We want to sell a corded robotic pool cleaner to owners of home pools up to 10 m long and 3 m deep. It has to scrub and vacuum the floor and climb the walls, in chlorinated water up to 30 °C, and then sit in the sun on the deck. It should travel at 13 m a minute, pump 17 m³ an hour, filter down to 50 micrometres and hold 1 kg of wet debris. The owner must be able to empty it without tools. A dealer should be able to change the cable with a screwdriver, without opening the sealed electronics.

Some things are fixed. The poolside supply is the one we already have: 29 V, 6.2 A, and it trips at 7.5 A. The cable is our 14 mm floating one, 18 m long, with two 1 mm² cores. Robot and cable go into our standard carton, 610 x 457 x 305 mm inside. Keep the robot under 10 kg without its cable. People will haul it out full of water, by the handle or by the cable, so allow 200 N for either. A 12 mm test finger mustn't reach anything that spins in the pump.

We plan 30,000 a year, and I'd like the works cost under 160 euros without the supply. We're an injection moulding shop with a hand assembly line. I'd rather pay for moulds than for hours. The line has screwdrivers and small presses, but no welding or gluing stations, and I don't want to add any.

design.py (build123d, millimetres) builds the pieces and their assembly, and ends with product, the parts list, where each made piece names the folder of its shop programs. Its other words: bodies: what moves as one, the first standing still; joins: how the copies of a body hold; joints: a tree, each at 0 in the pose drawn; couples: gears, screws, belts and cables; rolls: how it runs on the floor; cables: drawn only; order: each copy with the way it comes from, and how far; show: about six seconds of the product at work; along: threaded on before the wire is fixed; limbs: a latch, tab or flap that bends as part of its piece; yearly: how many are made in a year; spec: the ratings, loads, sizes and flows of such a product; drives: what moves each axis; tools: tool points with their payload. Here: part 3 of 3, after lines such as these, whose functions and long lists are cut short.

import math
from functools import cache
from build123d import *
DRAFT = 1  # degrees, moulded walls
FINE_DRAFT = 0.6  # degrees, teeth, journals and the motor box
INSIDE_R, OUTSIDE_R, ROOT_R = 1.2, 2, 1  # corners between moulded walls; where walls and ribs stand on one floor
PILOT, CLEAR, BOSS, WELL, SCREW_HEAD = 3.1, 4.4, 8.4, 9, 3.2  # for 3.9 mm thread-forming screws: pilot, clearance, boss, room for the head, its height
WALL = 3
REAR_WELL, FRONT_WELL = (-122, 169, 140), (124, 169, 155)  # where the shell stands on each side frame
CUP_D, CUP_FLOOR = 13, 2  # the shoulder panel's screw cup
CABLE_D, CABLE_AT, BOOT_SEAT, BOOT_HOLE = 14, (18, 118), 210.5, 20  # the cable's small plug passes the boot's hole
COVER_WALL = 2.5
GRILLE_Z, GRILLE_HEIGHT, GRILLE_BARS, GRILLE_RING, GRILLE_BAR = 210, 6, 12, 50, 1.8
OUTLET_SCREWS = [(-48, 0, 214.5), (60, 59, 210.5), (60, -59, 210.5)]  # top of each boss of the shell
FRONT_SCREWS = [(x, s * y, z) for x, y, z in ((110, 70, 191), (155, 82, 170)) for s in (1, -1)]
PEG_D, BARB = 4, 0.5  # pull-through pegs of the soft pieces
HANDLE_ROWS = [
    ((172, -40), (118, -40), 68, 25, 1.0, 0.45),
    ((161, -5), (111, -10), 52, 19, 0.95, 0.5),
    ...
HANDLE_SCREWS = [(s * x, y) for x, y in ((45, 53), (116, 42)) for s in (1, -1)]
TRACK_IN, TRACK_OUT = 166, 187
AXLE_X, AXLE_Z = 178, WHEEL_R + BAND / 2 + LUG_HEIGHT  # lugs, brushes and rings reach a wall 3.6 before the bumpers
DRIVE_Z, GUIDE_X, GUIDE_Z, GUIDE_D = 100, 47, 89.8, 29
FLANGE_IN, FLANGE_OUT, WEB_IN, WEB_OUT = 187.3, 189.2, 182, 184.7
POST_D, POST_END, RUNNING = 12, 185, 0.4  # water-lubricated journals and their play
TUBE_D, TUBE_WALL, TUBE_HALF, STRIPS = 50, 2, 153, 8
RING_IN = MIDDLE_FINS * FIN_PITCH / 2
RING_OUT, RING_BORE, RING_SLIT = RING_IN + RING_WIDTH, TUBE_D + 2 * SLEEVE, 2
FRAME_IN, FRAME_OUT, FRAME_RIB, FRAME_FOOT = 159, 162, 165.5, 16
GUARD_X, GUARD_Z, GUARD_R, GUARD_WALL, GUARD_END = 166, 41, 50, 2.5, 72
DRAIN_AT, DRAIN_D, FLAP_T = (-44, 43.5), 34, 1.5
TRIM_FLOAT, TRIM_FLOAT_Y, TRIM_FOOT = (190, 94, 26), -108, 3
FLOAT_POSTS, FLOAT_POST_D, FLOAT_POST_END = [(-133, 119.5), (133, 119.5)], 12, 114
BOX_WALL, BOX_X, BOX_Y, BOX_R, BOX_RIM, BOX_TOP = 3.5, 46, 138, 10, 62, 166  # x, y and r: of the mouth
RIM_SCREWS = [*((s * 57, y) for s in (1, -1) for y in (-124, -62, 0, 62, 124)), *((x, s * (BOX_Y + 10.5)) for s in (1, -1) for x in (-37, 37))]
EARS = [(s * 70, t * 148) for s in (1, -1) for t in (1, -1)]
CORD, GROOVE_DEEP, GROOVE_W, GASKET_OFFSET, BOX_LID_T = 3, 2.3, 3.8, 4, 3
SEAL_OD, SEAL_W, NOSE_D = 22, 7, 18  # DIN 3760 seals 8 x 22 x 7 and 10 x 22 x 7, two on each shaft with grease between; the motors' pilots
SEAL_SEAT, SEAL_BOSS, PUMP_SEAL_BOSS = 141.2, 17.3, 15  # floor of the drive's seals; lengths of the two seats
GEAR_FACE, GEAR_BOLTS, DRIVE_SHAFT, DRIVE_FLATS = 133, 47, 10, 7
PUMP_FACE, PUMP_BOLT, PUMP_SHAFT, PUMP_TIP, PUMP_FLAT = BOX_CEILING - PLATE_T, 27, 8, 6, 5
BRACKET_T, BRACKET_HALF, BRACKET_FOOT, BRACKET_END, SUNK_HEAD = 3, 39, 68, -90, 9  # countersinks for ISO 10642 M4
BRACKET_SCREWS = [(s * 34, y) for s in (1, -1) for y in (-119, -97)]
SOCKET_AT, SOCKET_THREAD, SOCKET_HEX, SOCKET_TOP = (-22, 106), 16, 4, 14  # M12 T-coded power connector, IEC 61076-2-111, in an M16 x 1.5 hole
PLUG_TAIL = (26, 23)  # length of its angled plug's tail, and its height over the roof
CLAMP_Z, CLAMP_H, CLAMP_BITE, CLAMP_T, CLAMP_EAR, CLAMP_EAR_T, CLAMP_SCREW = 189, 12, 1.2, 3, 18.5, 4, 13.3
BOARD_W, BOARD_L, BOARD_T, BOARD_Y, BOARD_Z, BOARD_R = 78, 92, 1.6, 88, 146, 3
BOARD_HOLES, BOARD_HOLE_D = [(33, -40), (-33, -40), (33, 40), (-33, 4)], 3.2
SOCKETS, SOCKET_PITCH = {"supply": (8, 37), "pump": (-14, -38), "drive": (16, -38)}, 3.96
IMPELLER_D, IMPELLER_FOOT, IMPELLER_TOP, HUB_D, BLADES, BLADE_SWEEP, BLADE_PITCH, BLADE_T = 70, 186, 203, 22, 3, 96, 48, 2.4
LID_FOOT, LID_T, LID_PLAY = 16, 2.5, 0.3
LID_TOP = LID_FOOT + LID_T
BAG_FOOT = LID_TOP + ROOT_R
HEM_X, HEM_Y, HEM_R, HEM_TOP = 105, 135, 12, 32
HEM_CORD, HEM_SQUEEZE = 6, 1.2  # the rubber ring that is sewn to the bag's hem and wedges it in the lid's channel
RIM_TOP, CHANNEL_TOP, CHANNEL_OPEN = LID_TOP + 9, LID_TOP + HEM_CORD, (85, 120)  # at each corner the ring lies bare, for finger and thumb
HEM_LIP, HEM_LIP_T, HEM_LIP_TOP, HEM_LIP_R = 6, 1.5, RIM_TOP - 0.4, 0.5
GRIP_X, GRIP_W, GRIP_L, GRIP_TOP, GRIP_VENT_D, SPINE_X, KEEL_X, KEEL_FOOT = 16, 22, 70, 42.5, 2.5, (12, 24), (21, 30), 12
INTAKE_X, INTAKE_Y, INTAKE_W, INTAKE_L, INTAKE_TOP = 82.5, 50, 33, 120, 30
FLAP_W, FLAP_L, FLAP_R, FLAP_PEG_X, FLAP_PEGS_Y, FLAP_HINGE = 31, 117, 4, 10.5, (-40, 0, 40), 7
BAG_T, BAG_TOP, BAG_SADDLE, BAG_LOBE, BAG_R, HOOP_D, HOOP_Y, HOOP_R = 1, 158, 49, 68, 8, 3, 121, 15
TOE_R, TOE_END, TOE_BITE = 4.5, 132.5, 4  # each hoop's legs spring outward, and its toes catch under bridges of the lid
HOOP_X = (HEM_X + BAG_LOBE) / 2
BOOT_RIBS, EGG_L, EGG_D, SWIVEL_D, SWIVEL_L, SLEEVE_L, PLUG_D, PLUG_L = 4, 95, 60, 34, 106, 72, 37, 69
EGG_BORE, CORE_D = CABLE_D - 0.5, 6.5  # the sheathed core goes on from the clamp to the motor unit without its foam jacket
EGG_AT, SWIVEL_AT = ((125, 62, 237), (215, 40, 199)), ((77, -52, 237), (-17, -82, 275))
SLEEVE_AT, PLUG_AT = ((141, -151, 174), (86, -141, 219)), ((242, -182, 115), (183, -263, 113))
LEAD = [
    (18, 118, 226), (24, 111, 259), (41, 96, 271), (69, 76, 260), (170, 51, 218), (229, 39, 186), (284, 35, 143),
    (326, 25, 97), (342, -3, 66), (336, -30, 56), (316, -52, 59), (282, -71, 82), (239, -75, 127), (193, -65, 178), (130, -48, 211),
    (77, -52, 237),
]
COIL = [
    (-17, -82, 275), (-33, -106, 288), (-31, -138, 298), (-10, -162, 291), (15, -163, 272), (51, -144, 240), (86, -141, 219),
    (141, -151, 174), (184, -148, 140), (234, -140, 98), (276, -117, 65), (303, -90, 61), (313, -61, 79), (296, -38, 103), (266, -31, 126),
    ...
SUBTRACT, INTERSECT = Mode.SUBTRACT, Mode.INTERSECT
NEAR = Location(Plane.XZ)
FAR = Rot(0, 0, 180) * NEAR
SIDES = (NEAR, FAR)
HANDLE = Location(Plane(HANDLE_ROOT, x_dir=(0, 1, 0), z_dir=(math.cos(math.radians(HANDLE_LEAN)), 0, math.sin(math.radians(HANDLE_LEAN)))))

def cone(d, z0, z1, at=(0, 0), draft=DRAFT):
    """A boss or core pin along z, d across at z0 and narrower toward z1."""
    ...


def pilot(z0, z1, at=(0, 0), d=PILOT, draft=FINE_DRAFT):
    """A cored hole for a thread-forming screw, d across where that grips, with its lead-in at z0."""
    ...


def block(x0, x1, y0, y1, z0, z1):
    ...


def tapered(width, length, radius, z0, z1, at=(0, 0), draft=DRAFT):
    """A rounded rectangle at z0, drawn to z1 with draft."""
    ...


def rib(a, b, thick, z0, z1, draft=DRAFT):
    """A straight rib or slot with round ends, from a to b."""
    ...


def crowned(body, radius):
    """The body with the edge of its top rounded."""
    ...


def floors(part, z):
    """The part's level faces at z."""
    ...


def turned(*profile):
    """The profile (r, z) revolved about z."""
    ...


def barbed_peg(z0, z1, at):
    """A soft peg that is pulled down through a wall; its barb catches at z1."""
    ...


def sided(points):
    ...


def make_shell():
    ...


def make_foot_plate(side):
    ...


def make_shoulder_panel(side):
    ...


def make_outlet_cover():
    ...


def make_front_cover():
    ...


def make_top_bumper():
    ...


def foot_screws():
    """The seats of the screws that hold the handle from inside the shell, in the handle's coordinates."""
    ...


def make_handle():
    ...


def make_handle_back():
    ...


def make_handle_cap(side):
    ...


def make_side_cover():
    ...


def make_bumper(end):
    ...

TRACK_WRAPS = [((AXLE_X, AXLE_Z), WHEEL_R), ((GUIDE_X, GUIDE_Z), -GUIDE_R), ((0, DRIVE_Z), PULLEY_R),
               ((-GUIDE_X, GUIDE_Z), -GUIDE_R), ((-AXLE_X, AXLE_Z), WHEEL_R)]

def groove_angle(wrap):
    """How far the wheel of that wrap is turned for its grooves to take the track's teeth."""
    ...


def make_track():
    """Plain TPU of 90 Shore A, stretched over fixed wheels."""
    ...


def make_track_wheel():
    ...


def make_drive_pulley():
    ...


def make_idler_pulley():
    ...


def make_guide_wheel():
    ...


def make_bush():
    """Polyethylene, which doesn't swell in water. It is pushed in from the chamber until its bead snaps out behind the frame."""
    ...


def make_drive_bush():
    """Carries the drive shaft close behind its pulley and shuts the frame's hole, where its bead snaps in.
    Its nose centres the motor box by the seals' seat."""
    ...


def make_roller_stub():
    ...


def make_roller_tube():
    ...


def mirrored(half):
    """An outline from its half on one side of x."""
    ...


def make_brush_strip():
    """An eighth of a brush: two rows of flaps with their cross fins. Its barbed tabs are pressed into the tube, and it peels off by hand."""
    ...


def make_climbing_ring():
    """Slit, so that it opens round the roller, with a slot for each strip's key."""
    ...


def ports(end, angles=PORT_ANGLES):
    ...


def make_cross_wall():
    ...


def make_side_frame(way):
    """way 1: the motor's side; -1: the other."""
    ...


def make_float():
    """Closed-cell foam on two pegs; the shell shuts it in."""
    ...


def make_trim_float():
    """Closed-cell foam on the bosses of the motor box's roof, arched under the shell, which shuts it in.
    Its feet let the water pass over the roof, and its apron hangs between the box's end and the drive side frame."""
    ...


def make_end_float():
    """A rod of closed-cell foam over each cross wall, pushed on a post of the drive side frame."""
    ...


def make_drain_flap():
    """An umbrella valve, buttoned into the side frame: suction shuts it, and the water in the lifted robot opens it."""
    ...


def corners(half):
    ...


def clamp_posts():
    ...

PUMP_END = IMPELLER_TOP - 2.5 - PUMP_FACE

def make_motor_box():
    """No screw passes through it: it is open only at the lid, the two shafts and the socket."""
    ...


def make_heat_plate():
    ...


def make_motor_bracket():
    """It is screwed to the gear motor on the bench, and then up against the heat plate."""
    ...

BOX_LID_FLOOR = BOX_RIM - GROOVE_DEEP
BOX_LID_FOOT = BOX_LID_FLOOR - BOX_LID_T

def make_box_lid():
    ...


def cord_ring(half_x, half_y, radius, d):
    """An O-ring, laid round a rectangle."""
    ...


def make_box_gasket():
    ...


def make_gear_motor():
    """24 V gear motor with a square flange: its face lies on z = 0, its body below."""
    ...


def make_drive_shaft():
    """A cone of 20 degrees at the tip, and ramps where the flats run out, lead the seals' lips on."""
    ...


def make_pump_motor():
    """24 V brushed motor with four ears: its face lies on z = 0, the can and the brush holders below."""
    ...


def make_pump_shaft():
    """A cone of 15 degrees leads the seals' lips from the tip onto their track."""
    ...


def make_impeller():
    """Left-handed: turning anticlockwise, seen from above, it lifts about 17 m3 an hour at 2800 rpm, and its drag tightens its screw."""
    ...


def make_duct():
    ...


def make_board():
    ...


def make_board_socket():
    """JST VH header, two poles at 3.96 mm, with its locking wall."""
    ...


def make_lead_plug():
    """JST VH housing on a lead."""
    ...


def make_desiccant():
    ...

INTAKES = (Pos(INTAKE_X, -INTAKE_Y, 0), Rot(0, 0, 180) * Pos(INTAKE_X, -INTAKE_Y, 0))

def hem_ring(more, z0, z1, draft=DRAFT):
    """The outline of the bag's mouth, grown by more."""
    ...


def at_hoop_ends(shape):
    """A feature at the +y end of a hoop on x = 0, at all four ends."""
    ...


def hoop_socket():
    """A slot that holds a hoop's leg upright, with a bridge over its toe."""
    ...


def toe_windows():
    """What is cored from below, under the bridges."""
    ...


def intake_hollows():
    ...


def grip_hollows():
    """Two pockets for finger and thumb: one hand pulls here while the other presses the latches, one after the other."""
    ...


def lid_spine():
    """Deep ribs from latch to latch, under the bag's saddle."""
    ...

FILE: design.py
def make_bottom_lid():
    rim, half_y, channel = GUARD_X - GUARD_R - GUARD_WALL - LID_PLAY - HEM_X, FRAME_IN - LID_PLAY, BAG_T + HEM_CORD - HEM_SQUEEZE
    rim_x, rim_y = HEM_X + rim - 1.2, half_y - ROOT_R - 1.2
    with BuildPart() as lid:
        add(hem_ring(rim, LID_TOP, CHANNEL_TOP, 2))
        add([block(s * CHANNEL_OPEN[0], s * GUARD_X, t * CHANNEL_OPEN[1], t * half_y, LID_TOP, RIM_TOP) for s, t in corners(1)], mode=SUBTRACT)
        for s in (1, -1):  # a rim along each side frame, tied to the channel and keeled under it where the latches bear
            for end, top in ((rim_x, CHANNEL_TOP), (rim_x - HEM_LIP, RIM_TOP)):  # its ends step down under the cross walls' lips
                add(rib((-end, s * rim_y), (end, s * rim_y), 2.2, LID_TOP, top))
            add([rib((t * x, s * HEM_Y), (t * x, s * rim_y), 1.5, LID_TOP, CHANNEL_TOP) for x in SPINE_X for t in (1, -1)])
            add([rib((t * x, s * (HEM_Y - 25)), (t * x, s * rim_y), 1.8, LID_FOOT, KEEL_FOOT) for x in KEEL_X for t in (1, -1)])
        add([hem_ring(channel, LID_TOP, CHANNEL_TOP, -FINE_DRAFT), hem_ring(channel, CHANNEL_TOP - 1.2, CHANNEL_TOP, -35)], mode=SUBTRACT)
        add([tapered(2 * (GUARD_X - GUARD_R), 2 * half_y, 3, LID_FOOT, LID_TOP, draft=0), hem_ring(0.4, LID_TOP, HEM_TOP)])
        add(hem_ring(-1.8, LID_TOP, HEM_TOP, -DRAFT), mode=SUBTRACT)
        add([*(rib((1 - HEM_X, y), (HEM_X - 1, y), 1.6, LID_TOP, RIM_TOP) for y in (-90, -30, 30, 90)), lid_spine()])
        add([crowned(tapered(GRIP_W + 2 * LID_T, GRIP_L + 2 * LID_T, 5 + LID_T, LID_TOP, GRIP_TOP, (x, 0)), OUTSIDE_R) for x in (GRIP_X, -GRIP_X)])
        for place in INTAKES:
            add(place * crowned(tapered(INTAKE_W, INTAKE_L, 5, LID_TOP, INTAKE_TOP), OUTSIDE_R))
            holes = [cone(PEG_D + 0.1, INTAKE_TOP - LID_T, INTAKE_TOP, (FLAP_PEG_X, y), 0) for y in FLAP_PEGS_Y]
            mouth = tapered(17, INTAKE_L - 10, 2, INTAKE_TOP - LID_T, INTAKE_TOP, (-3, 0), 0)
            add([place * hole for hole in (mouth, *holes)], mode=SUBTRACT)
        add(intake_hollows() + grip_hollows(), mode=SUBTRACT)
        add([cone(GRIP_VENT_D, GRIP_TOP - LID_T, GRIP_TOP, (x, 0), 0) for x in (GRIP_X, -GRIP_X)], mode=SUBTRACT)
        add(at_hoop_ends(hoop_socket()))
        outline = floors(lid, LID_TOP).sort_by(lambda f: f.bounding_box().diagonal)[-1].outer_wire().edges()
        fillet([e for floor in floors(lid, LID_TOP) if floor.area > 100 for e in floor.edges() if e not in outline], ROOT_R)
        pockets = floors(lid, LID_FOOT)[0].inner_wires().group_by(lambda w: w.bounding_box().size.X > GRIP_W / 2)
        for wires, radius in zip(pockets, (ROOT_R, OUTSIDE_R)):  # the keels' roots, the pockets' mouths
            fillet([e for wire in wires for e in wire.edges()], radius)
        add(toe_windows(), mode=SUBTRACT)
    return lid.part


def make_intake_flap():
    """Buttoned down along one edge: the flow lifts it, and it falls shut on the dirt when the pump stops."""
    with BuildPart() as flap:
        add(tapered(FLAP_W, FLAP_L, FLAP_R, 0, FLAP_T))
        add([barbed_peg(FLAP_T, -LID_T, (FLAP_PEG_X, y)) for y in FLAP_PEGS_Y])
    return flap.part


def bag_profile(more=0):
    """The room in the filter bag, seen from the side: two lobes that stand either side of the motor unit."""
    out, lobe, top, saddle = HEM_X + 5, BAG_LOBE - more, BAG_TOP + more, BAG_SADDLE + more
    with BuildPart() as form:
        with BuildSketch(Plane.XZ) as profile:
            Polygon((-out, LID_TOP), (out, LID_TOP), (out, top), (lobe, top), (lobe, saddle),
                    (-lobe, saddle), (-lobe, top), (-out, top), align=None)
            fillet(profile.vertices().group_by(Axis.Y)[-1].sort_by(Axis.X)[1:3], BAG_R + more)
            fillet(profile.vertices().group_by(Axis.Y)[1], BAG_R - more)
        extrude(amount=HEM_Y + 5, both=True)
    return form.part


def make_filter_bag():
    """The bag's wall: one band of 50 micrometre polyester felt, sewn shut, its foot whip-stitched round the hem cord."""
    with BuildPart() as wall:
        add(hem_ring(BAG_T, BAG_FOOT, BAG_TOP, 0))
        add(hem_ring(0, BAG_FOOT, BAG_TOP, 0), mode=SUBTRACT)
        add(bag_profile(), mode=INTERSECT)
    return wall.part


def make_bag_roof():
    """A second band of the same felt, sewn along the wall's upper edge, over both lobes and down into the saddle."""
    with BuildPart() as roof:
        add(bag_profile(BAG_T))
        add(bag_profile(), mode=SUBTRACT)
        add(hem_ring(BAG_T, LID_TOP, BAG_TOP + 2 * BAG_T, 0), mode=INTERSECT)
    return roof.part


def make_hem_cord():
    more = BAG_T + (HEM_CORD - HEM_SQUEEZE) / 2
    return cord_ring(HEM_X + more, HEM_Y + more, HEM_R + more, HEM_CORD)


def make_bag_hoop():
    top, toe = BAG_TOP - HOOP_D / 2, LID_TOP + HOOP_D / 2
    half = [(TOE_END, toe), (HOOP_Y, toe), (HOOP_Y, top)]
    with BuildPart() as hoop:
        with BuildLine() as path:
            FilletPolyline(*((0, -y, z) for y, z in half), *((0, y, z) for y, z in half[::-1]), radius=(TOE_R, HOOP_R, HOOP_R, TOE_R))
        with BuildSketch(Plane((0, -TOE_END, toe), z_dir=(0, 1, 0))):
            Circle(HOOP_D / 2)
        sweep(path=path.line)
    return hoop.part


# ---------------------------------------------------------------- Cable set


def make_cable_boot():
    """A ribbed strain relief, buttoned into the shell."""
    bore, neck, hole, foot = CABLE_D / 2, CABLE_D / 2 + 2, BOOT_HOLE / 2, BOOT_SEAT - WALL
    ribs = [p for k in range(BOOT_RIBS) for z, r in [(BOOT_SEAT + 3.5 + 3.2 * k, neck + 1.6 - 0.15 * k)]
            for p in ((neck - 0.4, z), (r, z + 0.4), (r, z + 1.6), (neck - 0.4, z + 2))]
    top = ribs[-1][1] + 0.8
    return turned((bore, foot - 3), (hole - 0.6, foot - 3), (hole + 0.8, foot - 0.8), (hole + 0.8, foot), (hole, foot),
                  (hole, BOOT_SEAT), (hole + 3, BOOT_SEAT), (hole + 3, BOOT_SEAT + 2),
                  (neck - 0.4, BOOT_SEAT + 2.5), *ribs, (neck - 0.4, top), (bore, top))

def make_cable_clamp():
    """Half of the cable's anchor. Two screws draw the halves shut and their ribs into the jacket; each ear is screwed to a post of the motor box."""
    r, rib_r, wing = CABLE_D / 2, CABLE_D / 2 - CLAMP_BITE, CLAMP_SCREW + BOSS / 2
    ribs = [p for z in (CLAMP_H / 4, 3 * CLAMP_H / 4) for p in ((r, z - 1.4), (rib_r, z - 0.4), (rib_r, z + 0.4), (r, z + 1.4))]
    across, reach = Location(Plane.YZ), CLAMP_EAR + 5
    with BuildPart() as half:
        add([cone(2 * (r + CLAMP_T) - 0.6, 0, CLAMP_H, draft=0), block(0, CLAMP_T, -wing, wing, 0, CLAMP_H),
             across * cone(BOSS, 0, 10, (CLAMP_SCREW, CLAMP_H / 2))])
        with BuildSketch():
            Polygon(*mirrored([(0, -r - 1), (reach, -5)]), align=None)
        extrude(amount=CLAMP_EAR_T + 0.2)
        with BuildSketch(Plane.XZ):  # draft on top and on the ear
            Polygon((-reach, -1), (0, -1), (0, CLAMP_H), (r + CLAMP_T, CLAMP_H - 0.2), (r + CLAMP_T, CLAMP_EAR_T + 0.09),
                    (reach, CLAMP_EAR_T - 0.05), (reach, CLAMP_H + 1), (-reach, CLAMP_H + 1), align=None)
        extrude(amount=r + 1.5, both=True, mode=SUBTRACT)
        add([block(-reach, 0, -wing, wing, 0, CLAMP_H), turned((0, 0), (r, 0), *ribs, (r, CLAMP_H), (0, CLAMP_H)),
             cone(CLEAR, 0, CLAMP_H, (CLAMP_EAR, 0), 0), across * pilot(0, 10, (CLAMP_SCREW, CLAMP_H / 2)),
             across * cone(CLEAR, 0, CLAMP_T, (-CLAMP_SCREW, CLAMP_H / 2), 0)], mode=SUBTRACT)
    return half.part


def make_cable_float():
    """Closed-cell foam; its bore is smaller than the cable, which it grips."""
    with BuildPart() as egg:
        with BuildSketch():
            Ellipse(EGG_L / 2 + 3, EGG_D / 2)
            split(bisect_by=Plane.XZ)
        revolve(axis=Axis.X)
        Box(EGG_L, 2 * EGG_D, 2 * EGG_D, mode=INTERSECT)
        Cylinder(EGG_BORE / 2, EGG_L, rotation=(0, 90, 0), mode=SUBTRACT)
    return egg.part


def make_swivel_barrel():
    r = SWIVEL_D / 2
    return turned((0, 0), (8, 0), (9.5, 9), (r - 1, 10), (r + 2, 12), (r + 2, 22), (r, 23), (r, 78), (r - 2, 82),
                  (r - 4, 82), (r - 5, SWIVEL_L - 14), (7.1, SWIVEL_L - 14), (7.1, 60), (0, 60))


def make_swivel_spindle():
    return turned((0, 60), (7, 60), (7, SWIVEL_L - 13.7), (10.5, SWIVEL_L - 13.7), (10.5, SWIVEL_L - 10),
                  (9, SWIVEL_L - 9), (8.5, SWIVEL_L), (0, SWIVEL_L))


def make_splice_sleeve():
    r = CABLE_D / 2
    return turned((r, 0), (r + 1.4, 0), (r + 1.6, 36), (r + 0.8, 40), (r + 0.6, SLEEVE_L), (r, SLEEVE_L))


def make_supply_plug():
    """The two-pole plug for the poolside supply: threaded nose at z = 0, fluted ring, ribbed tail."""
    thread = [p for k in range(4) for p in ((12.4, -1 - 2.6 * k), (13.6, -2.3 - 2.6 * k))]
    tail = [p for k in range(5) for p in ((10.5 - 0.6 * k, -44 - 5 * k), (10.5 - 0.6 * k, -47 - 5 * k),
                                          (9 - 0.6 * k, -47 - 5 * k), (9 - 0.6 * k, -49 - 5 * k))]
    with BuildPart() as plug:
        add(turned((0, -12), (9, -12), (9, 0), (11.6, 0), *thread, (12.4, -11.5), (PLUG_D / 2 - 1, -11.5),
                   (PLUG_D / 2, -13), (PLUG_D / 2 - 1, -34), (12, -38), (11, -44), *tail, (0, -PLUG_L)))
        with PolarLocations(PLUG_D / 2 + 1.2, 12):
            add(cone(4.4, -11, -36, draft=0), mode=SUBTRACT)
        add([*(cone(2.4, -12, -3, (3.5, y), 0) for y in (-3.5, 3.5)), block(-9.5, -7.2, -1.2, 1.2, -12, -2)])
    return plug.part


# ---------------------------------------------------------------- Standard parts


def pan_screw(d, length, head_d, head_h, point):
    """A pan-head screw with a cross recess: the head bears on z = 0."""
    with BuildPart() as screw:
        add(turned((0, -length), (d / 2 - point / 2, -length), (d / 2, -length + point), (d / 2, 0), (head_d / 2, 0),
                   (head_d / 2, 0.55 * head_h), (0.42 * head_d, 0.85 * head_h), (0.3 * head_d, head_h), (0, head_h)))
        with BuildSketch(Plane.XY.offset(head_h)):
            Rectangle(0.55 * head_d, 0.13 * head_d)
            Rectangle(0.13 * head_d, 0.55 * head_d)
        extrude(amount=-0.55 * head_h, mode=SUBTRACT)
    return screw.part


@cache
def make_tapping_screw(d=3.9, length=13):
    return pan_screw(d, length, 1.9 * d, 0.83 * d, 0.8 * d)


def make_machine_screw(d, length):
    return pan_screw(d, length, {3: 5.6, 4: 8}[d], {3: 2.4, 4: 3.1}[d], 0.12 * d)


def make_washer(bore, d, thick):
    return turned((bore / 2, 0), (d / 2, 0), (d / 2, thick), (bore / 2, thick))


def make_sunk_screw():
    """ISO 10642 M4 x 10: its head's top lies on z = 0."""
    with BuildPart() as screw:
        add(turned((0, -10), (1.6, -10), (2, -9.6), (2, -2.48), (4.48, 0), (0, 0)))
        with BuildSketch():
            RegularPolygon(1.25, 6, major_radius=False)
        extrude(amount=-1.8, mode=SUBTRACT)
    return screw.part


def make_shaft_seal(shaft):
    """A lip seal with its garter spring; the open side, which faces the water, is up."""
    r, h, w = shaft / 2, (SEAL_OD - shaft) / 2, SEAL_W
    ring = [(0.93, 0), (1, 0.1), (1, 0.9), (0.93, 1), (0.76, 1), (0.72, 0.95), (0.72, 0.28)]
    lip = [(0.3, 0.28), (0.25, 0.42), (0.3, 0.56), (0.3, 0.76), (0.36, 0.8), (0.36, 0.88),
           (0.3, 0.95), (0.23, 0.95), (0, 0.72), (0.205, 0.28), (0.22, 0)]
    with BuildPart() as seal:
        with BuildSketch(Plane.XZ):
            Polygon(*[(r + a * h, b * w) for a, b in ring], *[(r + a * w, b * w) for a, b in lip], align=None)
            with Locations((r + 0.34 * w, 0.66 * w)):
                Circle(0.07 * w)
        revolve(axis=Axis.Z)
    return seal.part


def hex_nut(across, bore, z0, z1):
    with BuildPart() as nut:
        with BuildSketch(Plane.XY.offset(z0)):
            RegularPolygon(across / 2, 6, major_radius=False)
            Circle(bore / 2, mode=SUBTRACT)
        extrude(amount=z1 - z0)
    return nut.part


def make_unit_socket():
    """M12 panel connector, potted, with keyed pins: its hexagon bears on z = 0 and holds an O-ring."""
    r = SOCKET_THREAD / 2
    with BuildPart() as socket:
        add([hex_nut(20, 10, 0, SOCKET_HEX),
             turned((0, -8), (r - 0.7, -8), (r, -7.3), (r, 1), (6, 1), (6, SOCKET_TOP - 0.5), (5.5, SOCKET_TOP), (4.2, SOCKET_TOP), (4.2, 6), (0, 6))])
        add(turned((r, 0), (r + 1.7, 0), (r + 1.7, 1.1), (r, 1.1)), mode=SUBTRACT)
        add(block(-0.6, 0.6, 3.4, 4.4, 6, SOCKET_TOP - 1))
    return socket.part


def make_socket_ring():
    with BuildPart() as ring:
        Torus(SOCKET_THREAD / 2 + 0.75, 0.75)
    return ring.part


def make_socket_nut():
    return hex_nut(19, SOCKET_THREAD, -BOX_WALL - 3, -BOX_WALL)


def make_unit_plug():
    """The angled M12 plug that is moulded on the cable's core, with its screw ring; the core leaves toward -y."""
    with BuildPart() as plug:
        add(turned((6, 6), (7.3, 6), (7.3, 16), (6.5, 16), (6.5, 26), (4, 29.5), (0, 29.5), (0, 6.2), (4.1, 6.2), (4.1, SOCKET_TOP), (6, SOCKET_TOP)))
        add(Pos(0, 0, PLUG_TAIL[1]) * Rot(90, 0, 0) * turned((0, 0), (6, 0), (6, 14), (4.5, PLUG_TAIL[0]), (0, PLUG_TAIL[0])))
        add(block(-0.7, 0.7, 3.3, 4.2, 6, SOCKET_TOP), mode=SUBTRACT)
    return plug.part


# ---------------------------------------------------------------- Assembly


def aimed(at, toward):
    return Location(Plane(at, z_dir=Vector(toward) - Vector(at)))


def from_above(x, y, z):
    return Pos(x, y, z)


def from_below(x, y, z):
    return Pos(x, y, z) * Rot(180, 0, 0)


def on_side(side, at, out=0, angle=0):
    """A place on one side of the robot: at is (x, z), out counts from its middle, angle turns as seen from -y."""
    way = 1 if side is NEAR else -1
    return side * Pos(way * at[0], at[1], out) * Rot(0, 0, angle if way > 0 else 180 - angle)


ROLLERS = [(TRACK_WRAPS[k][0], groove_angle(k)) for k in (0, 4)]  # front, rear
ROLLER_ENDS = [on_side(side, at, 0, angle) for at, angle in ROLLERS for side in SIDES]
PULLEYS = [on_side(side, (0, DRIVE_Z), 0, groove_angle(2)) for side in SIDES]
GUIDES = [on_side(side, (x, GUIDE_Z)) for side in SIDES for x in (GUIDE_X, -GUIDE_X)]
GEAR_MOTOR, PUMP_MOTOR = on_side(NEAR, (0, DRIVE_Z), GEAR_FACE), Pos(0, 0, PUMP_FACE)
BOARD = Pos(0, BOARD_Y, BOARD_Z) * Rot(0, 180, 0)
SOCKET = Pos(*SOCKET_AT, BOX_TOP)
CLAMPS = [Pos(*CABLE_AT, CLAMP_Z) * Rot(0, 0, turn) for turn in (0, 180)]
SWIVEL = aimed(*SWIVEL_AT)

if __name__ == "__main__":
    screw, washer = make_tapping_screw(), make_washer(5.3, 15, 1)
    m4_screw, board_screw = make_machine_screw(4, 12), make_tapping_screw(2.9, 9.5)
    side_cover, bumpers = make_side_cover(), [make_bumper(1), make_bumper(-1)]
    track, wheel, stub, bush = make_track(), make_track_wheel(), make_roller_stub(), make_bush()
    tube, strip, ring = make_roller_tube(), make_brush_strip(), make_climbing_ring()
    guide, cross_wall, end_float, clamp = make_guide_wheel(), make_cross_wall(), make_end_float(), make_cable_clamp()
    drive_seal, pump_seal, sunk_screw = make_shaft_seal(DRIVE_SHAFT), make_shaft_seal(PUMP_SHAFT), make_sunk_screw()
    drain_flap, intake_flap, hoop = make_drain_flap(), make_intake_flap(), make_bag_hoop()
    socket, lead_plug = make_board_socket(), make_lead_plug()
    assembly = Compound(children=[
        NEAR * make_side_frame(1),  # Drive side frame-1
        FAR * make_side_frame(-1),  # Idler side frame-1
        *[Rot(0, 0, turn) * NEAR * cross_wall for turn in (0, 180)],  # Cross wall
        *[side * Pos(*p, FRAME_OUT) * screw for side in SIDES for p in ports(1) + ports(-1)],  # Frame screw
        *[on_side(side, at) * bush for at, _ in ROLLERS for side in SIDES],  # Bush
        *[side * Pos(*DRAIN_AT, FRAME_OUT) * drain_flap for side in SIDES],  # Drain flap
        NEAR * make_float(),  # Float-1
        *[on_side(NEAR, p) * end_float for p in FLOAT_POSTS],  # End float
        *[place * tube for place in ROLLER_ENDS[::2]],  # Roller tube
        *[place * Rot(0, 0, 360 * k / STRIPS) * strip for place in ROLLER_ENDS[::2] for k in range(STRIPS)],  # Brush strip
        *[place * Pos(0, 0, (RING_IN + RING_OUT) / 2) * ring for place in ROLLER_ENDS],  # Climbing ring
        *[place * stub for place in ROLLER_ENDS],  # Roller stub
        *[place * wheel for place in ROLLER_ENDS],  # Track wheel
        *[place * Pos(0, 0, WEB_OUT) * screw for place in ROLLER_ENDS],  # Wheel screw
        *[NEAR * Pos(0, 0, shift) * track for shift in (0, -TRACK_IN - TRACK_OUT)],  # Track
        on_side(NEAR, (0, DRIVE_Z)) * make_drive_bush(),  # Drive bush-1
        PULLEYS[0] * make_drive_pulley(),  # Drive pulley-1
        PULLEYS[0] * Pos(0, 0, WEB_OUT) * m4_screw,  # Pulley screw-1
        PULLEYS[1] * make_idler_pulley(),  # Idler pulley-1
        *[place * guide for place in GUIDES],  # Guide wheel
        *[place * Pos(0, 0, POST_END) * washer for place in GUIDES + PULLEYS[1:]],  # Post washer
        *[place * Pos(0, 0, POST_END + 1) * screw for place in GUIDES + PULLEYS[1:]],  # Post screw
        Location() * make_motor_box(),  # Motor box-1
        Location() * make_box_lid(),  # Box lid-1
        Pos(0, 0, BOX_RIM - GROOVE_DEEP / 2) * make_box_gasket(),  # Box gasket-1
        *[from_below(*p, BOX_LID_FOOT) * make_tapping_screw(length=16) for p in RIM_SCREWS],  # Box screw
        *[from_below(*p, BOX_RIM) * make_tapping_screw(length=16) for p in EARS],  # Unit screw
        Pos(0, TRIM_FLOAT_Y, BOX_TOP + TRIM_FOOT) * make_trim_float(),  # Trim float-1
        GEAR_MOTOR * make_gear_motor(),  # Gear motor-1
        PULLEYS[0] * Pos(0, 0, GEAR_FACE) * make_drive_shaft(),  # Drive shaft-1
        *[on_side(NEAR, (0, DRIVE_Z), SEAL_SEAT + k * SEAL_W) * drive_seal for k in (0, 1)],  # Drive seal
        Pos(0, 0, PUMP_FACE) * make_heat_plate(),  # Heat plate-1
        Location() * make_motor_bracket(),  # Motor bracket-1
        *[GEAR_MOTOR * Pos(*p, BRACKET_T) * sunk_screw for p in corners(GEAR_BOLTS / 2)],  # Gear motor screw
        *[from_below(*p, PUMP_FACE - BRACKET_T) * make_tapping_screw(length=16) for p in BRACKET_SCREWS],  # Bracket screw
        PUMP_MOTOR * make_pump_motor(),  # Pump motor-1
        PUMP_MOTOR * make_pump_shaft(),  # Pump shaft-1
        *[Pos(0, 0, BOX_TOP + k * SEAL_W) * pump_seal for k in (0, 1)],  # Pump seal
        *[from_below(*p, PUMP_FACE - 6) * make_tapping_screw(length=19) for p in corners(PUMP_BOLT)],  # Pump motor screw
        Location() * make_impeller(),  # Impeller-1
        Pos(0, 0, IMPELLER_TOP) * make_machine_screw(3, 10),  # Impeller screw-1
        BOARD * make_board(),  # Control board-1
        *[BOARD * Pos(*p, BOARD_T) * board_screw for p in BOARD_HOLES],  # Board screw
        *[BOARD * Pos(*p, BOARD_T) * socket for p in SOCKETS.values()],  # Board socket
        *[BOARD * Pos(*p, BOARD_T) * lead_plug for p in SOCKETS.values()],  # Lead plug
        Pos(0, -87.5, BOX_LID_FLOOR) * make_desiccant(),  # Desiccant-1
        SOCKET * make_unit_socket(),  # Unit socket-1
        SOCKET * Pos(0, 0, 0.55) * make_socket_ring(),  # Socket ring-1
        SOCKET * make_socket_nut(),  # Socket nut-1
        SOCKET * make_unit_plug(),  # Unit plug-1
        *[place * clamp for place in CLAMPS],  # Cable clamp
        *[place * Pos(CLAMP_T, -CLAMP_SCREW, CLAMP_H / 2) * Rot(0, 90, 0) * screw for place in CLAMPS],  # Clamp screw
        *[from_above(*p, CLAMP_Z + CLAMP_EAR_T) * make_tapping_screw(length=16) for p in clamp_posts()],  # Anchor screw
        *[side * side_cover for side in SIDES],  # Side cover
        *[side * bumpers[0] for side in SIDES],  # Right bumper
        *[side * bumpers[1] for side in SIDES],  # Left bumper
        Location() * make_shell(),  # Shell-1
        *[from_above(x, y, z + WALL) * screw for x, y, z in sided([REAR_WELL])],  # Shell screw
        Location() * make_shoulder_panel(1),  # Left shoulder panel-1
        Location() * make_shoulder_panel(-1),  # Right shoulder panel-1
        *[from_above(x, y, z + WALL + CUP_FLOOR) * make_tapping_screw(length=16) for x, y, z in sided([FRONT_WELL])],  # Panel screw
        Location() * make_foot_plate(1),  # Left foot plate-1
        Location() * make_foot_plate(-1),  # Right foot plate-1
        HANDLE * make_handle(),  # Handle-1
        HANDLE * make_handle_back(),  # Handle back-1
        *[HANDLE * from_below(*p, -WALL) * screw for p in HANDLE_SCREWS],  # Handle screw
        HANDLE * make_handle_cap(1),  # Left handle cap-1
        HANDLE * make_handle_cap(-1),  # Right handle cap-1
        *[HANDLE * Pos(*p) * Rot(90, 0, 0) * make_tapping_screw(length=19) for p in foot_screws()],  # Foot screw
        Location() * make_front_cover(),  # Front cover-1
        *[from_below(x, y, z - WALL) * screw for x, y, z in FRONT_SCREWS],  # Front cover screw
        Location() * make_duct(),  # Duct-1
        Location() * make_outlet_cover(),  # Outlet cover-1
        Location() * make_top_bumper(),  # Top bumper-1
        *[from_above(x, y, z + COVER_WALL) * screw for x, y, z in OUTLET_SCREWS],  # Outlet screw
        Location() * make_bottom_lid(),  # Bottom lid-1
        *[place * Pos(0, 0, INTAKE_TOP) * intake_flap for place in INTAKES],  # Intake flap
        *[Pos(x, 0, 0) * hoop for x in (HOOP_X, -HOOP_X)],  # Bag hoop
        Location() * make_filter_bag(),  # Filter bag-1
        Location() * make_bag_roof(),  # Bag roof-1
        Pos(0, 0, LID_TOP + HEM_CORD / 2) * make_hem_cord(),  # Hem cord-1
        Pos(*CABLE_AT) * make_cable_boot(),  # Cable boot-1
        aimed(*EGG_AT) * Rot(0, -90, 0) * make_cable_float(),  # Cable float-1
        SWIVEL * make_swivel_barrel(),  # Swivel barrel-1
        SWIVEL * make_swivel_spindle(),  # Swivel spindle-1
        aimed(*SLEEVE_AT) * make_splice_sleeve(),  # Splice sleeve-1
        aimed(*PLUG_AT) * make_supply_plug(),  # Supply plug-1
    ])


# ---------------------------------------------------------------- Product


def copies(name, *numbers):
    return [f"{name}-{n}" for n in numbers]


def every(name, count):
    return copies(name, *range(1, count + 1))


def made(name, material, finish, **more):
    return {name: {"folder": name.lower().replace(" ", "_"), "material": material, "finish": finish, **more}}


def bought(name, what, material, finish, grams, **more):
    return {name: {"bought": what, "material": material, "finish": finish, "grams": grams, **more}}


def stainless(size, *names):
    return {name: {"bought": size, "material": "stainless steel 316", "finish": "stainless steel"} for name in names}


def tapped(d, pitch, at, z0, z1, male=False):
    return {"male": male, "d": d, "pitch": pitch, "from": [*at, z0], "to": [*at, z1]}


def hinge(name, at, axis, **more):
    return {"name": name, "type": "hinge", "on": "frame", "moves": name, "at": list(at), "axis": list(axis), **more}


def put(names, way, travel, **more):
    return {"put": [names] if isinstance(names, str) else names, "from": list(way), "travel": travel, **more}


def route(points, ways, first="frame", last="frame"):
    """A cable's points, each with the way that it runs there: as given by its number in ways, or smoothly on."""
    points, through = [Vector(p) for p in points], []
    for k, p in enumerate(points):
        back, on = p - points[max(k - 1, 0)], points[min(k + 1, len(points) - 1)] - p
        way = Vector(ways[k]) if k in ways else back * on.length**2 + on * back.length**2 if back.length and on.length else back + on
        through.append([{0: first, len(points) - 1: last}.get(k, "frame"), [round(v, 1) for v in p],
                        [round(v, 3) for v in way.normalized()]])
    return through


def axis_of(place):
    return Vector(place[1]) - Vector(place[0])


def lead(socket, pole, points, arrives):
    """One core, from its plug on the board to its terminal."""
    x, y = SOCKETS[socket]
    start = (BOARD * Pos(x + pole * SOCKET_PITCH / 2, y + 1, BOARD_T + 16.5)).position
    return {"d": 2.2, "finish": "red plastic" if pole > 0 else "black plastic",
            "through": route([start, *points], {0: DOWN, len(points): arrives})}


def strips(k):
    return copies("Brush strip", *range(STRIPS * (k - 1) + 1, STRIPS * k + 1))


def roller(k):
    ends = (2 * k - 1, 2 * k)
    return [f"Roller tube-{k}", *strips(k),
            *(c for name in ("Climbing ring", "Roller stub", "Track wheel", "Wheel screw") for c in copies(name, *ends))]


def roller_steps(k):
    """The rings are slid on over the soft end flaps. Strips peel off and the slit rings open, so both are changed with the roller in place."""
    ways = [Plane(ROLLER_ENDS[2 * k - 2] * Rot(0, 0, 360 * n / STRIPS)).x_dir for n in range(STRIPS)]
    return {"group": f"roller {k}", "steps": [
        {"put": [f"Roller tube-{k}"]}, *(put(name, [round(v, 4) for v in way], 20) for name, way in zip(strips(k), ways)),
        put(f"Climbing ring-{2 * k - 1}", TO_NEAR, 55), put(f"Climbing ring-{2 * k}", TO_FAR, 55),
        put(f"Roller stub-{2 * k - 1}", TO_NEAR, 20), put(f"Roller stub-{2 * k}", TO_FAR, 20)]}


def frame_steps(n, name, way, *more):
    return {"group": name.lower(), "steps": [{"put": [f"{name}-1"]}, put(copies("Bush", n, n + 2), [-v for v in way], 15),
                                             put(f"Drain flap-{n}", way, 10), *more]}


def track_steps(n, way):
    posts = [1, 2] if n == 1 else [3, 4, 5]
    return [
        *([put("Drive pulley-1", way, 30), put("Pulley screw-1", way, 20)] if n == 1 else [put("Idler pulley-1", way, 30)]),
        put(copies("Track wheel", n, n + 2), way, 30), put(copies("Wheel screw", n, n + 2), way, 20),
        {"put": [f"Track-{n}"], "in_place": "wound"},  # the endless track is worked over the wheels' flanges while it is slack
        put(copies("Guide wheel", 2 * n - 1, 2 * n), way, 30), put(copies("Post washer", *posts), way, 10),
        put(copies("Post screw", *posts), way, 20),
        {"group": f"side cover {n}", "steps": [{"put": [f"Side cover-{n}"]}, put([f"Right bumper-{n}", f"Left bumper-{n}"], way, 15)]},
        put(f"@side cover {n}", way, 40),
    ]


UP, DOWN, TO_NEAR, TO_FAR = (0, 0, 1), (0, 0, -1), (0, -1, 0), (0, 1, 0)
HANDLE_UP, HANDLE_BACK = ([round(v, 4) for v in way] for way in (Plane(HANDLE).y_dir, -Plane(HANDLE).z_dir))
BLUE, GREY, BLACK, WHITE = "#86aede plastic", "#979ca1 plastic", "#1d1d1f plastic", "#eeeeea plastic"
GEAR_UNIT = "brushed DC gear motor 56 mm, 24 V 26 W, 100 rpm, 2.5 N m, square flange, hard-chromed stainless shaft"
PUMP_UNIT = "brushed DC motor 63 mm, 24 V 75 W, 2800 rpm, ball bearings, thermal protector 110 C, hard-chromed stainless shaft"
SOCKET_UNIT = "panel connector M12 T, 63 V 12 A, IP68, stainless, front mount M16 x 1.5, with O-ring and nut"
SWIVEL_UNIT = "in-line cable swivel, sealed slip ring, 2 ways, 30 V 10 A"
SLEEVE_ON = COIL.index(SLEEVE_AT[1])
BRUSH_HOLDER = Vector(37, 0, 0).rotate(Axis.Z, 15)

product = {
    "name": "Robotic pool cleaner",
    "yearly": 30000,
    "pieces": {
        **made("Shell", "ASA", BLUE), **made("Left shoulder panel", "ASA", BLUE), **made("Right shoulder panel", "ASA", BLUE),
        **made("Outlet cover", "ASA", GREY), **made("Front cover", "ASA", GREY), **made("Top bumper", "TPE", "#4a4a4c plastic"),
        **made("Handle", "ASA", GREY), **made("Handle back", "ASA", GREY), **made("Left foot plate", "ASA", GREY),
        **made("Right foot plate", "ASA", GREY),
        **made("Left handle cap", "TPE", BLACK), **made("Right handle cap", "TPE", BLACK),
        **made("Side cover", "ASA", GREY), **made("Left bumper", "TPE", BLACK), **made("Right bumper", "TPE", BLACK),
        **made("Drive side frame", "ABS", WHITE), **made("Idler side frame", "ABS", WHITE), **made("Cross wall", "PVC", WHITE),
        **made("Float", "foam", "white foam"), **made("Drain flap", "TPE", BLACK),
        **made("Trim float", "foam", "white foam"), **made("End float", "foam", "white foam"),
        **made("Bush", "HDPE", "#55575a plastic"), **made("Drive bush", "HDPE", "#55575a plastic"),
        **made("Roller tube", "PVC", "#8b8d90 plastic"), **made("Roller stub", "acetal (POM)", WHITE),
        **made("Track wheel", "acetal (POM)", "#cfd1d8 plastic"),
        **made("Brush strip", "TPE", "#b9babc plastic"), **made("Climbing ring", "foam", "white foam"),
        **made("Track", "TPU", "#b7a977 plastic"), **made("Drive pulley", "acetal (POM)", WHITE),
        **made("Idler pulley", "acetal (POM)", WHITE), **made("Guide wheel", "acetal (POM)", WHITE),
        **made("Motor box", "PP-GF30", BLACK), **made("Box lid", "PP-GF30", BLACK), **made("Impeller", "PP-GF30", BLACK),
        **made("Heat plate", "aluminium 1050-H14", "aluminium"), **made("Motor bracket", "aluminium 6063-T6", "aluminium"),
        **made("Cable clamp", "PP-GF30", BLACK), **made("Duct", "ABS", GREY), **made("Control board", "FR4", "green"),
        **made("Bottom lid", "ABS", "#d9d7cc plastic"), **made("Intake flap", "TPE", BLACK),
        **made("Bag hoop", "stainless steel 316", "stainless steel", flexible=True), **made("Filter bag", "felt", "white felt"),
        **made("Bag roof", "felt", "white felt"),
        **made("Cable boot", "TPE", "#2f6c9e plastic"), **made("Cable float", "foam", "#27589c plastic"),
        **bought("Gear motor", GEAR_UNIT, "steel", "#2b2b2d paint", 1250,
                 threads=[tapped(4, 0.7, p, 0, -8) for p in corners(GEAR_BOLTS / 2)]),
        **bought("Drive shaft", GEAR_UNIT, "stainless steel 316", "stainless steel", 40,
                 threads=[tapped(4, 0.7, (0, 0), WEB_IN - GEAR_FACE, WEB_IN - GEAR_FACE - 12)]),
        **bought("Pump motor", PUMP_UNIT, "steel", "#3a3b3f paint", 1250),
        **bought("Pump shaft", PUMP_UNIT, "stainless steel 316", "stainless steel", 25,
                 threads=[tapped(3, 0.5, (0, 0), PUMP_END, PUMP_END - 10)]),
        **bought("Drive seal", "rotary shaft seal 10 x 22 x 7, type A, fkm, stainless spring", "rubber FKM", "black rubber", 4.6),
        **bought("Pump seal", "rotary shaft seal 8 x 22 x 7, type A, fkm, stainless spring", "rubber FKM", "black rubber", 5),
        **bought("Box gasket", "O-ring 230 x 3, NBR 70", "rubber NBR", "black rubber", 7),
        **bought("Hem cord", "O-ring 300 x 6, EPDM 50", "rubber EPDM", "black rubber", 31),
        **bought("Unit socket", SOCKET_UNIT, "stainless steel 316", "stainless steel", 18,
                 threads=[tapped(SOCKET_THREAD, 1.5, (0, 0), 0, -8, True), tapped(12, 1, (0, 0), SOCKET_HEX + 1, SOCKET_TOP, True)]),
        **bought("Socket ring", SOCKET_UNIT, "rubber NBR", "black rubber", 0.1),
        **bought("Socket nut", SOCKET_UNIT, "stainless steel 316", "stainless steel", 2.7,
                 threads=[tapped(SOCKET_THREAD, 1.5, (0, 0), -BOX_WALL, -BOX_WALL - 3)]),
        **bought("Unit plug", "moulded cable plug M12 T, angled, 63 V 12 A, IP68, with screw ring", "pa6", BLACK, 14,
                 threads=[tapped(12, 1, (0, 0), 6, SOCKET_TOP)]),
        **bought("Board socket", "JST B2P-VH header, 2 poles, 10 A", "pa6", WHITE, 0.8),
        **bought("Lead plug", "JST VHR-2N plug, 2 poles, 10 A", "pa6", WHITE, 1),
        **bought("Desiccant", "silica gel sachet 10 g", "paper", "#b98c56 paper", 10),
        **bought("Swivel barrel", SWIVEL_UNIT, "acetal", "#e9e2d2 plastic", 105),
        **bought("Swivel spindle", SWIVEL_UNIT, "acetal", "#6b6660 plastic", 25),
        **bought("Splice sleeve", "heat-shrink sleeve 19/6, adhesive-lined", "rubber", "black rubber", 5),
        **bought("Supply plug", "moulded cable plug, 2 poles, 30 V 10 A, IP67, with screw ring", "pa6", "#2c2b2a plastic", 50),
        **stainless("TAPPING 3.9x13", "Frame screw", "Wheel screw", "Post screw", "Clamp screw",
                    "Shell screw", "Handle screw", "Front cover screw", "Outlet screw"),
        **stainless("TAPPING 3.9x16", "Box screw", "Bracket screw", "Anchor screw", "Panel screw", "Unit screw"),
        **stainless("TAPPING 3.9x19", "Foot screw", "Pump motor screw"), **stainless("TAPPING 2.9x9.5", "Board screw"),
        # These three have a locking patch on the thread, which their standard names leave out
        **stainless("ISO7045 M4x12", "Pulley screw"), **stainless("ISO10642 M4x10", "Gear motor screw"),
        **stainless("ISO7045 M3x10", "Impeller screw"),
        **bought("Post washer", "large washer ISO7093 M5, 15 x 1, stainless steel A4", "stainless steel 316", "stainless steel", 1.2),
    },
    "bodies": {
        "frame": ["Drive side frame-1"],
        "drive": ["Drive shaft-1", "Drive pulley-1", "Pulley screw-1"],
        "front roller": roller(1),
        "rear roller": roller(2),
        "idler": ["Idler pulley-1"],
        **{f"guide {n}": [f"Guide wheel-{n}"] for n in (1, 2, 3, 4)},
        "impeller": ["Pump shaft-1", "Impeller-1", "Impeller screw-1"],
        "swivel": ["Swivel spindle-1"],
        "barrel": ["Swivel barrel-1"],
        "plug": ["Supply plug-1"],
    },
    "joins": [
        *([f"Bush-{n}", "Drive side frame-1" if n % 2 else "Idler side frame-1", "snap"] for n in (1, 2, 3, 4)),
        ["Drain flap-1", "Drive side frame-1", "snap"], ["Drain flap-2", "Idler side frame-1", "snap"],
        *([name, "Drive side frame-1", "press"] for name in ("Float-1", *every("End float", 2))),
        ["Trim float-1", "Motor box-1", "press"], ["Drive bush-1", "Drive side frame-1", "snap"],
        # The tube's folds carry the rollers' torque, and the bushes shut the stubs in: this fit only centres them.
        *([f"Roller stub-{n}", f"Roller tube-{(n + 1) // 2}", "press"] for n in (1, 2, 3, 4)),
        *([name, f"Roller tube-{k}", "snap"] for k in (1, 2) for name in strips(k)),
        *([f"Climbing ring-{n}", name, "snap"] for n in (1, 2, 3, 4) for name in strips((n + 1) // 2)),
        *([f"{name} seal-{n}", "Motor box-1", "press"] for name in ("Drive", "Pump") for n in (1, 2)), ["Desiccant-1", "Box lid-1", "rests"],
        *([f"Board socket-{n}", "Control board-1", "solder"] for n in (1, 2, 3)),
        *([f"Lead plug-{n}", f"Board socket-{n}", "press"] for n in (1, 2, 3)),  # they also latch
        *([f"{hand} bumper-{n}", f"Side cover-{n}", "snap"] for hand in ("Left", "Right") for n in (1, 2)),
        ["Side cover-1", "Drive side frame-1", "snap"], ["Side cover-2", "Idler side frame-1", "snap"],
        ["Left handle cap-1", "Handle-1", "snap"], ["Right handle cap-1", "Handle-1", "snap"],
        ["Top bumper-1", "Outlet cover-1", "snap"], ["Cable boot-1", "Shell-1", "snap"],
        *([f"{name}-{n}", "Bottom lid-1", "snap"] for name in ("Intake flap", "Bag hoop") for n in (1, 2)),
        ["Bag roof-1", "Filter bag-1", "sew"], ["Hem cord-1", "Filter bag-1", "sew"],
        ["Filter bag-1", "Bottom lid-1", "press"], ["Hem cord-1", "Bottom lid-1", "press"],
        ["Bottom lid-1", "Drive side frame-1", "snap"], ["Bottom lid-1", "Idler side frame-1", "snap"],
    ],
    "joints": [
        hinge("drive", (0, -TRACK_IN, DRIVE_Z), TO_FAR),
        hinge("front roller", (AXLE_X, 0, AXLE_Z), TO_FAR),
        hinge("rear roller", (-AXLE_X, 0, AXLE_Z), TO_FAR),
        hinge("idler", (0, TRACK_IN, DRIVE_Z), TO_FAR),
        *(hinge(f"guide {n + 1}", (place * Pos(0, 0, TRACK_IN)).position, TO_FAR) for n, place in enumerate(GUIDES)),
        hinge("impeller", (0, 0, IMPELLER_FOOT), UP),
        # The swivel's barrel and the plug only hang on the cable and twist with it
        *(hinge(name, place[0], axis_of(place).normalized(), slack=True) for name, place in (("barrel", SWIVEL_AT), ("plug", PLUG_AT))),
        hinge("swivel", SWIVEL_AT[0], axis_of(SWIVEL_AT).normalized(), on="barrel"),
    ],
    "limbs": [
        *({"name": f"intake {n}", "of": f"Intake flap-{n}", "box": [[-INTAKE_W, -INTAKE_L, -1], [FLAP_HINGE, INTAKE_L, 3]],
           "at": list((place * Pos(FLAP_HINGE, 0, INTAKE_TOP + FLAP_T)).position), "axis": list(Plane(place).y_dir), "range": [0, 50]}
          for n, place in enumerate(INTAKES, 1)),
    ],
    "couples": [
        {"follows": "front roller", "drive": "drive", "between": ["Track wheel-1", "Drive pulley-1"], "belt": "Track-1"},
        {"follows": "rear roller", "drive": "drive", "between": ["Track wheel-3", "Drive pulley-1"], "belt": "Track-1"},
        {"follows": "idler", "drive": "rear roller", "between": ["Idler pulley-1", "Track wheel-4"], "belt": "Track-2"},
        *({"follows": f"guide {n}", "drive": "drive", "between": [f"Guide wheel-{n}", "Drive pulley-1"],
           "belt": "Track-1", "crossed": True} for n in (1, 2)),
        *({"follows": f"guide {n}", "drive": "front roller", "between": [f"Guide wheel-{n}", "Track wheel-2"],
           "belt": "Track-2", "crossed": True} for n in (3, 4)),
    ],
    "rolls": {"along": [1, 0, 0], "wheels": [["front roller", *copies("Climbing ring", 1, 2)],
                                             ["rear roller", *copies("Climbing ring", 3, 4)]], "driven_by": "front roller"},
    "drives": [
        {"joint": "drive", "by": ["Gear motor-1", "Drive shaft-1"], "rated": 2.5, "peak": 3.1, "speed": 600},  # peak: the bridge's limit
        {"joint": "impeller", "by": ["Pump motor-1", "Pump shaft-1"], "rated": 0.25, "peak": 0.5, "speed": 16800},
    ],
    "tools": [{"on": "Bottom lid-1", "at": [0, 0, HEM_TOP], "payload_kg": 1}],

    # Rails: 29 V, 6.2 A, from the poolside supply, which trips at 7.5 A and whose switch is the stop: plug, floating cable of 2 x 1 mm2,
    # swivel, M12 connector, socket J1. At 5.8 A the cable leaves 25 V, and pulse width at 4 kHz holds the motors to 24 V.
    # 5 V, 20 mA, from the board's regulator, for the controller, the two-axis tilt sensor and the thermistor.
    # Pump motor, 4.2 A: 7 A fuse, MOSFET with freewheel diode and shunt, socket J2, two 0.75 mm2 cores. The controller's comparator ends
    # each pulse at 8.4 A, the peak torque; that flows only in a start, at under half pulse width, so the rail gives 4.2 A at most.
    # Gear motor, 1.6 A, limited to 2.0 A: 3 A fuse, DRV8870 bridge with shunt, socket J3, two 0.75 mm2 cores. There are no brakes or encoders.
    # It steers by stopping the pump: without the jet's 7 N the idler's track carries nothing, and the driven track alone pulls it round.
    # The cable's pull ends in the clamp, and the lead from there to the plug lies slack.
    "cables": [
        {"d": CORE_D, "finish": "black rubber", "through": route(
            [(*CABLE_AT, CLAMP_Z), (CABLE_AT[0], 98, 170), (14, 70, 173), (-4, 57, 180), (SOCKET_AT[0], SOCKET_AT[1] - PLUG_TAIL[0], BOX_TOP + PLUG_TAIL[1])],
            {0: DOWN, 1: TO_NEAR, 4: TO_FAR})},
        {"d": CABLE_D, "finish": "#2f6684 rubber", "through": route([(*CABLE_AT, CLAMP_Z), *LEAD],
            {0: UP, 1: UP, 4: axis_of(EGG_AT), 5: axis_of(EGG_AT), len(LEAD): axis_of(SWIVEL_AT)}, last="barrel")},
        {"d": CABLE_D, "finish": "#2f6072 rubber",
         "through": route(COIL, {0: axis_of(SWIVEL_AT), SLEEVE_ON: -axis_of(SLEEVE_AT), SLEEVE_ON + 1: -axis_of(SLEEVE_AT),
                                 len(COIL) - 1: axis_of(PLUG_AT)}, "swivel", "plug")},
        *(lead("supply", pole, [(5 - pole * 2, 123, 115 + pole * 2), (CABLE_AT[0], CABLE_AT[1] + pole * 2, 130),
                                (CABLE_AT[0], CABLE_AT[1] + pole * 2, 142), (8, 115 + pole * 2, 151), (-13, 108 + pole * 2, 150),
                                (SOCKET_AT[0], SOCKET_AT[1] + pole * 2, BOX_TOP - 8)], UP) for pole in (-1, 1)),
        lead("pump", -1, [(22, 47, 112), (36, 24, 96), (BRUSH_HOLDER.X, BRUSH_HOLDER.Y, PUMP_FACE - 72)], DOWN),
        lead("pump", 1, [(2, 49, 108), (-24, 34, 102), (-36, 10, 98), (-BRUSH_HOLDER.X, -BRUSH_HOLDER.Y, PUMP_FACE - 72)], DOWN),
        *(lead("drive", pole, [(-26, 46, 116 + pole * 1.5), (-38, 16, 112 + pole * 1.5), (-37, -16, 110 + pole * 1.5),
                               (-31, -26, 108 + pole * 1.5), (-22, 98 - GEAR_FACE, 107 + pole * 1.5)], TO_NEAR) for pole in (-1, 1)),
    ],
    "order": [
        {"group": "motor unit", "steps": [
            {"put": ["Motor box-1"]},
            put("Heat plate-1", DOWN, 110),
            {"group": "gear motor", "steps": [{"put": ["Gear motor-1", "Drive shaft-1"]}, put("Motor bracket-1", TO_NEAR, 100),
                                              put(every("Gear motor screw", 4), TO_NEAR, 20)]},
            {"put": ["@gear motor"], "path": [[0, 50, 0], [0, 0, -105]]}, put(every("Bracket screw", 4), DOWN, 115),
            put("Drive seal-1", TO_NEAR, 45), put("Drive seal-2", TO_NEAR, 45),
            put(["Pump motor-1", "Pump shaft-1"], DOWN, 145), put(every("Pump motor screw", 4), DOWN, 115),
            put("Pump seal-1", UP, 40), put("Pump seal-2", UP, 40),
            put(["Unit socket-1", "Socket ring-1"], UP, 20), put("Socket nut-1", DOWN, 110),
            {"group": "board", "steps": [{"put": ["Control board-1"]}, put(every("Board socket", 3), DOWN, 10)]},
            put("@board", DOWN, 95), put(every("Board screw", 4), DOWN, 100), put(every("Lead plug", 3), DOWN, 90),
            {"group": "box lid", "steps": [{"put": ["Box lid-1"]}, put("Box gasket-1", UP, 10), put("Desiccant-1", UP, 15)]},
            put("@box lid", DOWN, 15), put(every("Box screw", len(RIM_SCREWS)), DOWN, 20),
            put("Impeller-1", UP, 20), put("Impeller screw-1", UP, 15), put("Trim float-1", UP, 60),
        ]},
        frame_steps(1, "Drive side frame", TO_NEAR, put("Float-1", TO_NEAR, 25), put(every("End float", 2), TO_FAR, 50)),
        frame_steps(2, "Idler side frame", TO_FAR), roller_steps(1), roller_steps(2),
        {"put": ["@roller 1", "@roller 2"]},  # they lie in a nest, and the chassis is built round them
        put("@drive side frame", TO_NEAR, 240),
        put(every("Cross wall", 2), TO_FAR, 370), put(copies("Frame screw", 1, 2, 3, 4), TO_NEAR, 20),
        put("@motor unit", TO_FAR, 370), put("Drive bush-1", TO_NEAR, 30), put(copies("Unit screw", 2, 4), DOWN, 35),
        put("@idler side frame", TO_FAR, 40), put(copies("Frame screw", 5, 6, 7, 8), TO_FAR, 20), put(copies("Unit screw", 1, 3), DOWN, 35),
        *track_steps(1, TO_NEAR), *track_steps(2, TO_FAR),
        {"group": "handle", "steps": [{"put": ["Handle-1"]}, put("Handle back-1", HANDLE_BACK, 20),
                                      put(every("Handle screw", 4), HANDLE_BACK, 30),
                                      put(["Left handle cap-1", "Right handle cap-1"], HANDLE_UP, 30)]},
        {"group": "shell", "steps": [
            {"put": ["Shell-1"]}, put(["Left foot plate-1", "Right foot plate-1"], UP, 15), put("@handle", HANDLE_UP, 40),
            put(every("Foot screw", 4), [-v for v in HANDLE_UP], 30),
            put("Front cover-1", UP, 40), put(every("Front cover screw", 4), DOWN, 40),
        ]},
        # The cable set comes made up, with boot, float and sleeve on it. Its small plug is passed through the shell, which waits beside
        # the chassis, is plugged in and anchored; then the shell slides down the cable. The motor unit stays sealed when a cable is changed.
        put("Unit plug-1", UP, 20),
        {"group": "anchor", "steps": [{"put": ["Cable clamp-1"]}, put("Cable clamp-2", (-1, 0, 0), 15),
                                      put("Clamp screw-1", (1, 0, 0), 20), put("Clamp screw-2", (-1, 0, 0), 20)]},
        put("@anchor", UP, 20), put(every("Anchor screw", 2), UP, 25),
        put("@shell", UP, 180), put(every("Shell screw", 2), UP, 40), put("Cable boot-1", UP, 15),
        put(["Left shoulder panel-1", "Right shoulder panel-1"], UP, 30), put(every("Panel screw", 2), UP, 35), put("Duct-1", UP, 45),
        {"group": "outlet cover", "steps": [{"put": ["Outlet cover-1"]}, put("Top bumper-1", UP, 15)]},
        put("@outlet cover", UP, 30), put(every("Outlet screw", 3), UP, 25),
        {"group": "bag", "steps": [{"put": ["Filter bag-1"]}, put("Bag roof-1", UP, 120), put("Hem cord-1", DOWN, 20)]},
        {"group": "filter", "steps": [{"put": ["Bottom lid-1"]}, put(every("Intake flap", 2), UP, 10),
                                      put(every("Bag hoop", 2), UP, 20), put("@bag", UP, 150)]},
        put("@filter", DOWN, 150),
        put("Cable float-1", UP, 60), put(["Swivel barrel-1", "Swivel spindle-1"], UP, 60),
        put("Splice sleeve-1", UP, 60), put("Supply plug-1", UP, 60),
    ],
    "show": [
        {"move": {"impeller": 720, "intake 1": 45, "intake 2": 45}, "seconds": 1},
        {"move": {"drive": 720, "impeller": 3600, "swivel": 120}, "seconds": 2.5, "steady": True},
        {"move": {"drive": 0, "impeller": 6480, "swivel": 240}, "seconds": 2.5, "steady": True},
        {"move": {"impeller": 6840, "intake 1": 0, "intake 2": 0}, "seconds": 0.7},
    ],
    "spec": {
        "grams": 8500, "volts": 24, "watts": 140, "ip": 68,
        "flows": [{"of": "water", "bar": 0.1, "in": [INTAKE_X, -INTAKE_Y, LID_FOOT + 2],
                   "out": [15, 4, GRILLE_Z + GRILLE_HEIGHT + 3], "open": {"intake 1": 45, "intake 2": 45}}],
        "loads": [  # lifted out of the pool, full of water, by the handle or the cable; a jammed track
            {"on": "Handle-1", "newtons": 200, "way": list(UP), "at": list((HANDLE * Pos(0, HANDLE_ROWS[-1][1][1], 10)).position)},
            *({"on": name, "newtons": 100, "way": list(UP)} for name in every("Cable clamp", 2)),
            {"on": "Bottom lid-1", "newtons": 110, "way": list(DOWN)},
            {"joint": "drive", "newton_metres": 3.1},
        ],
    },
}
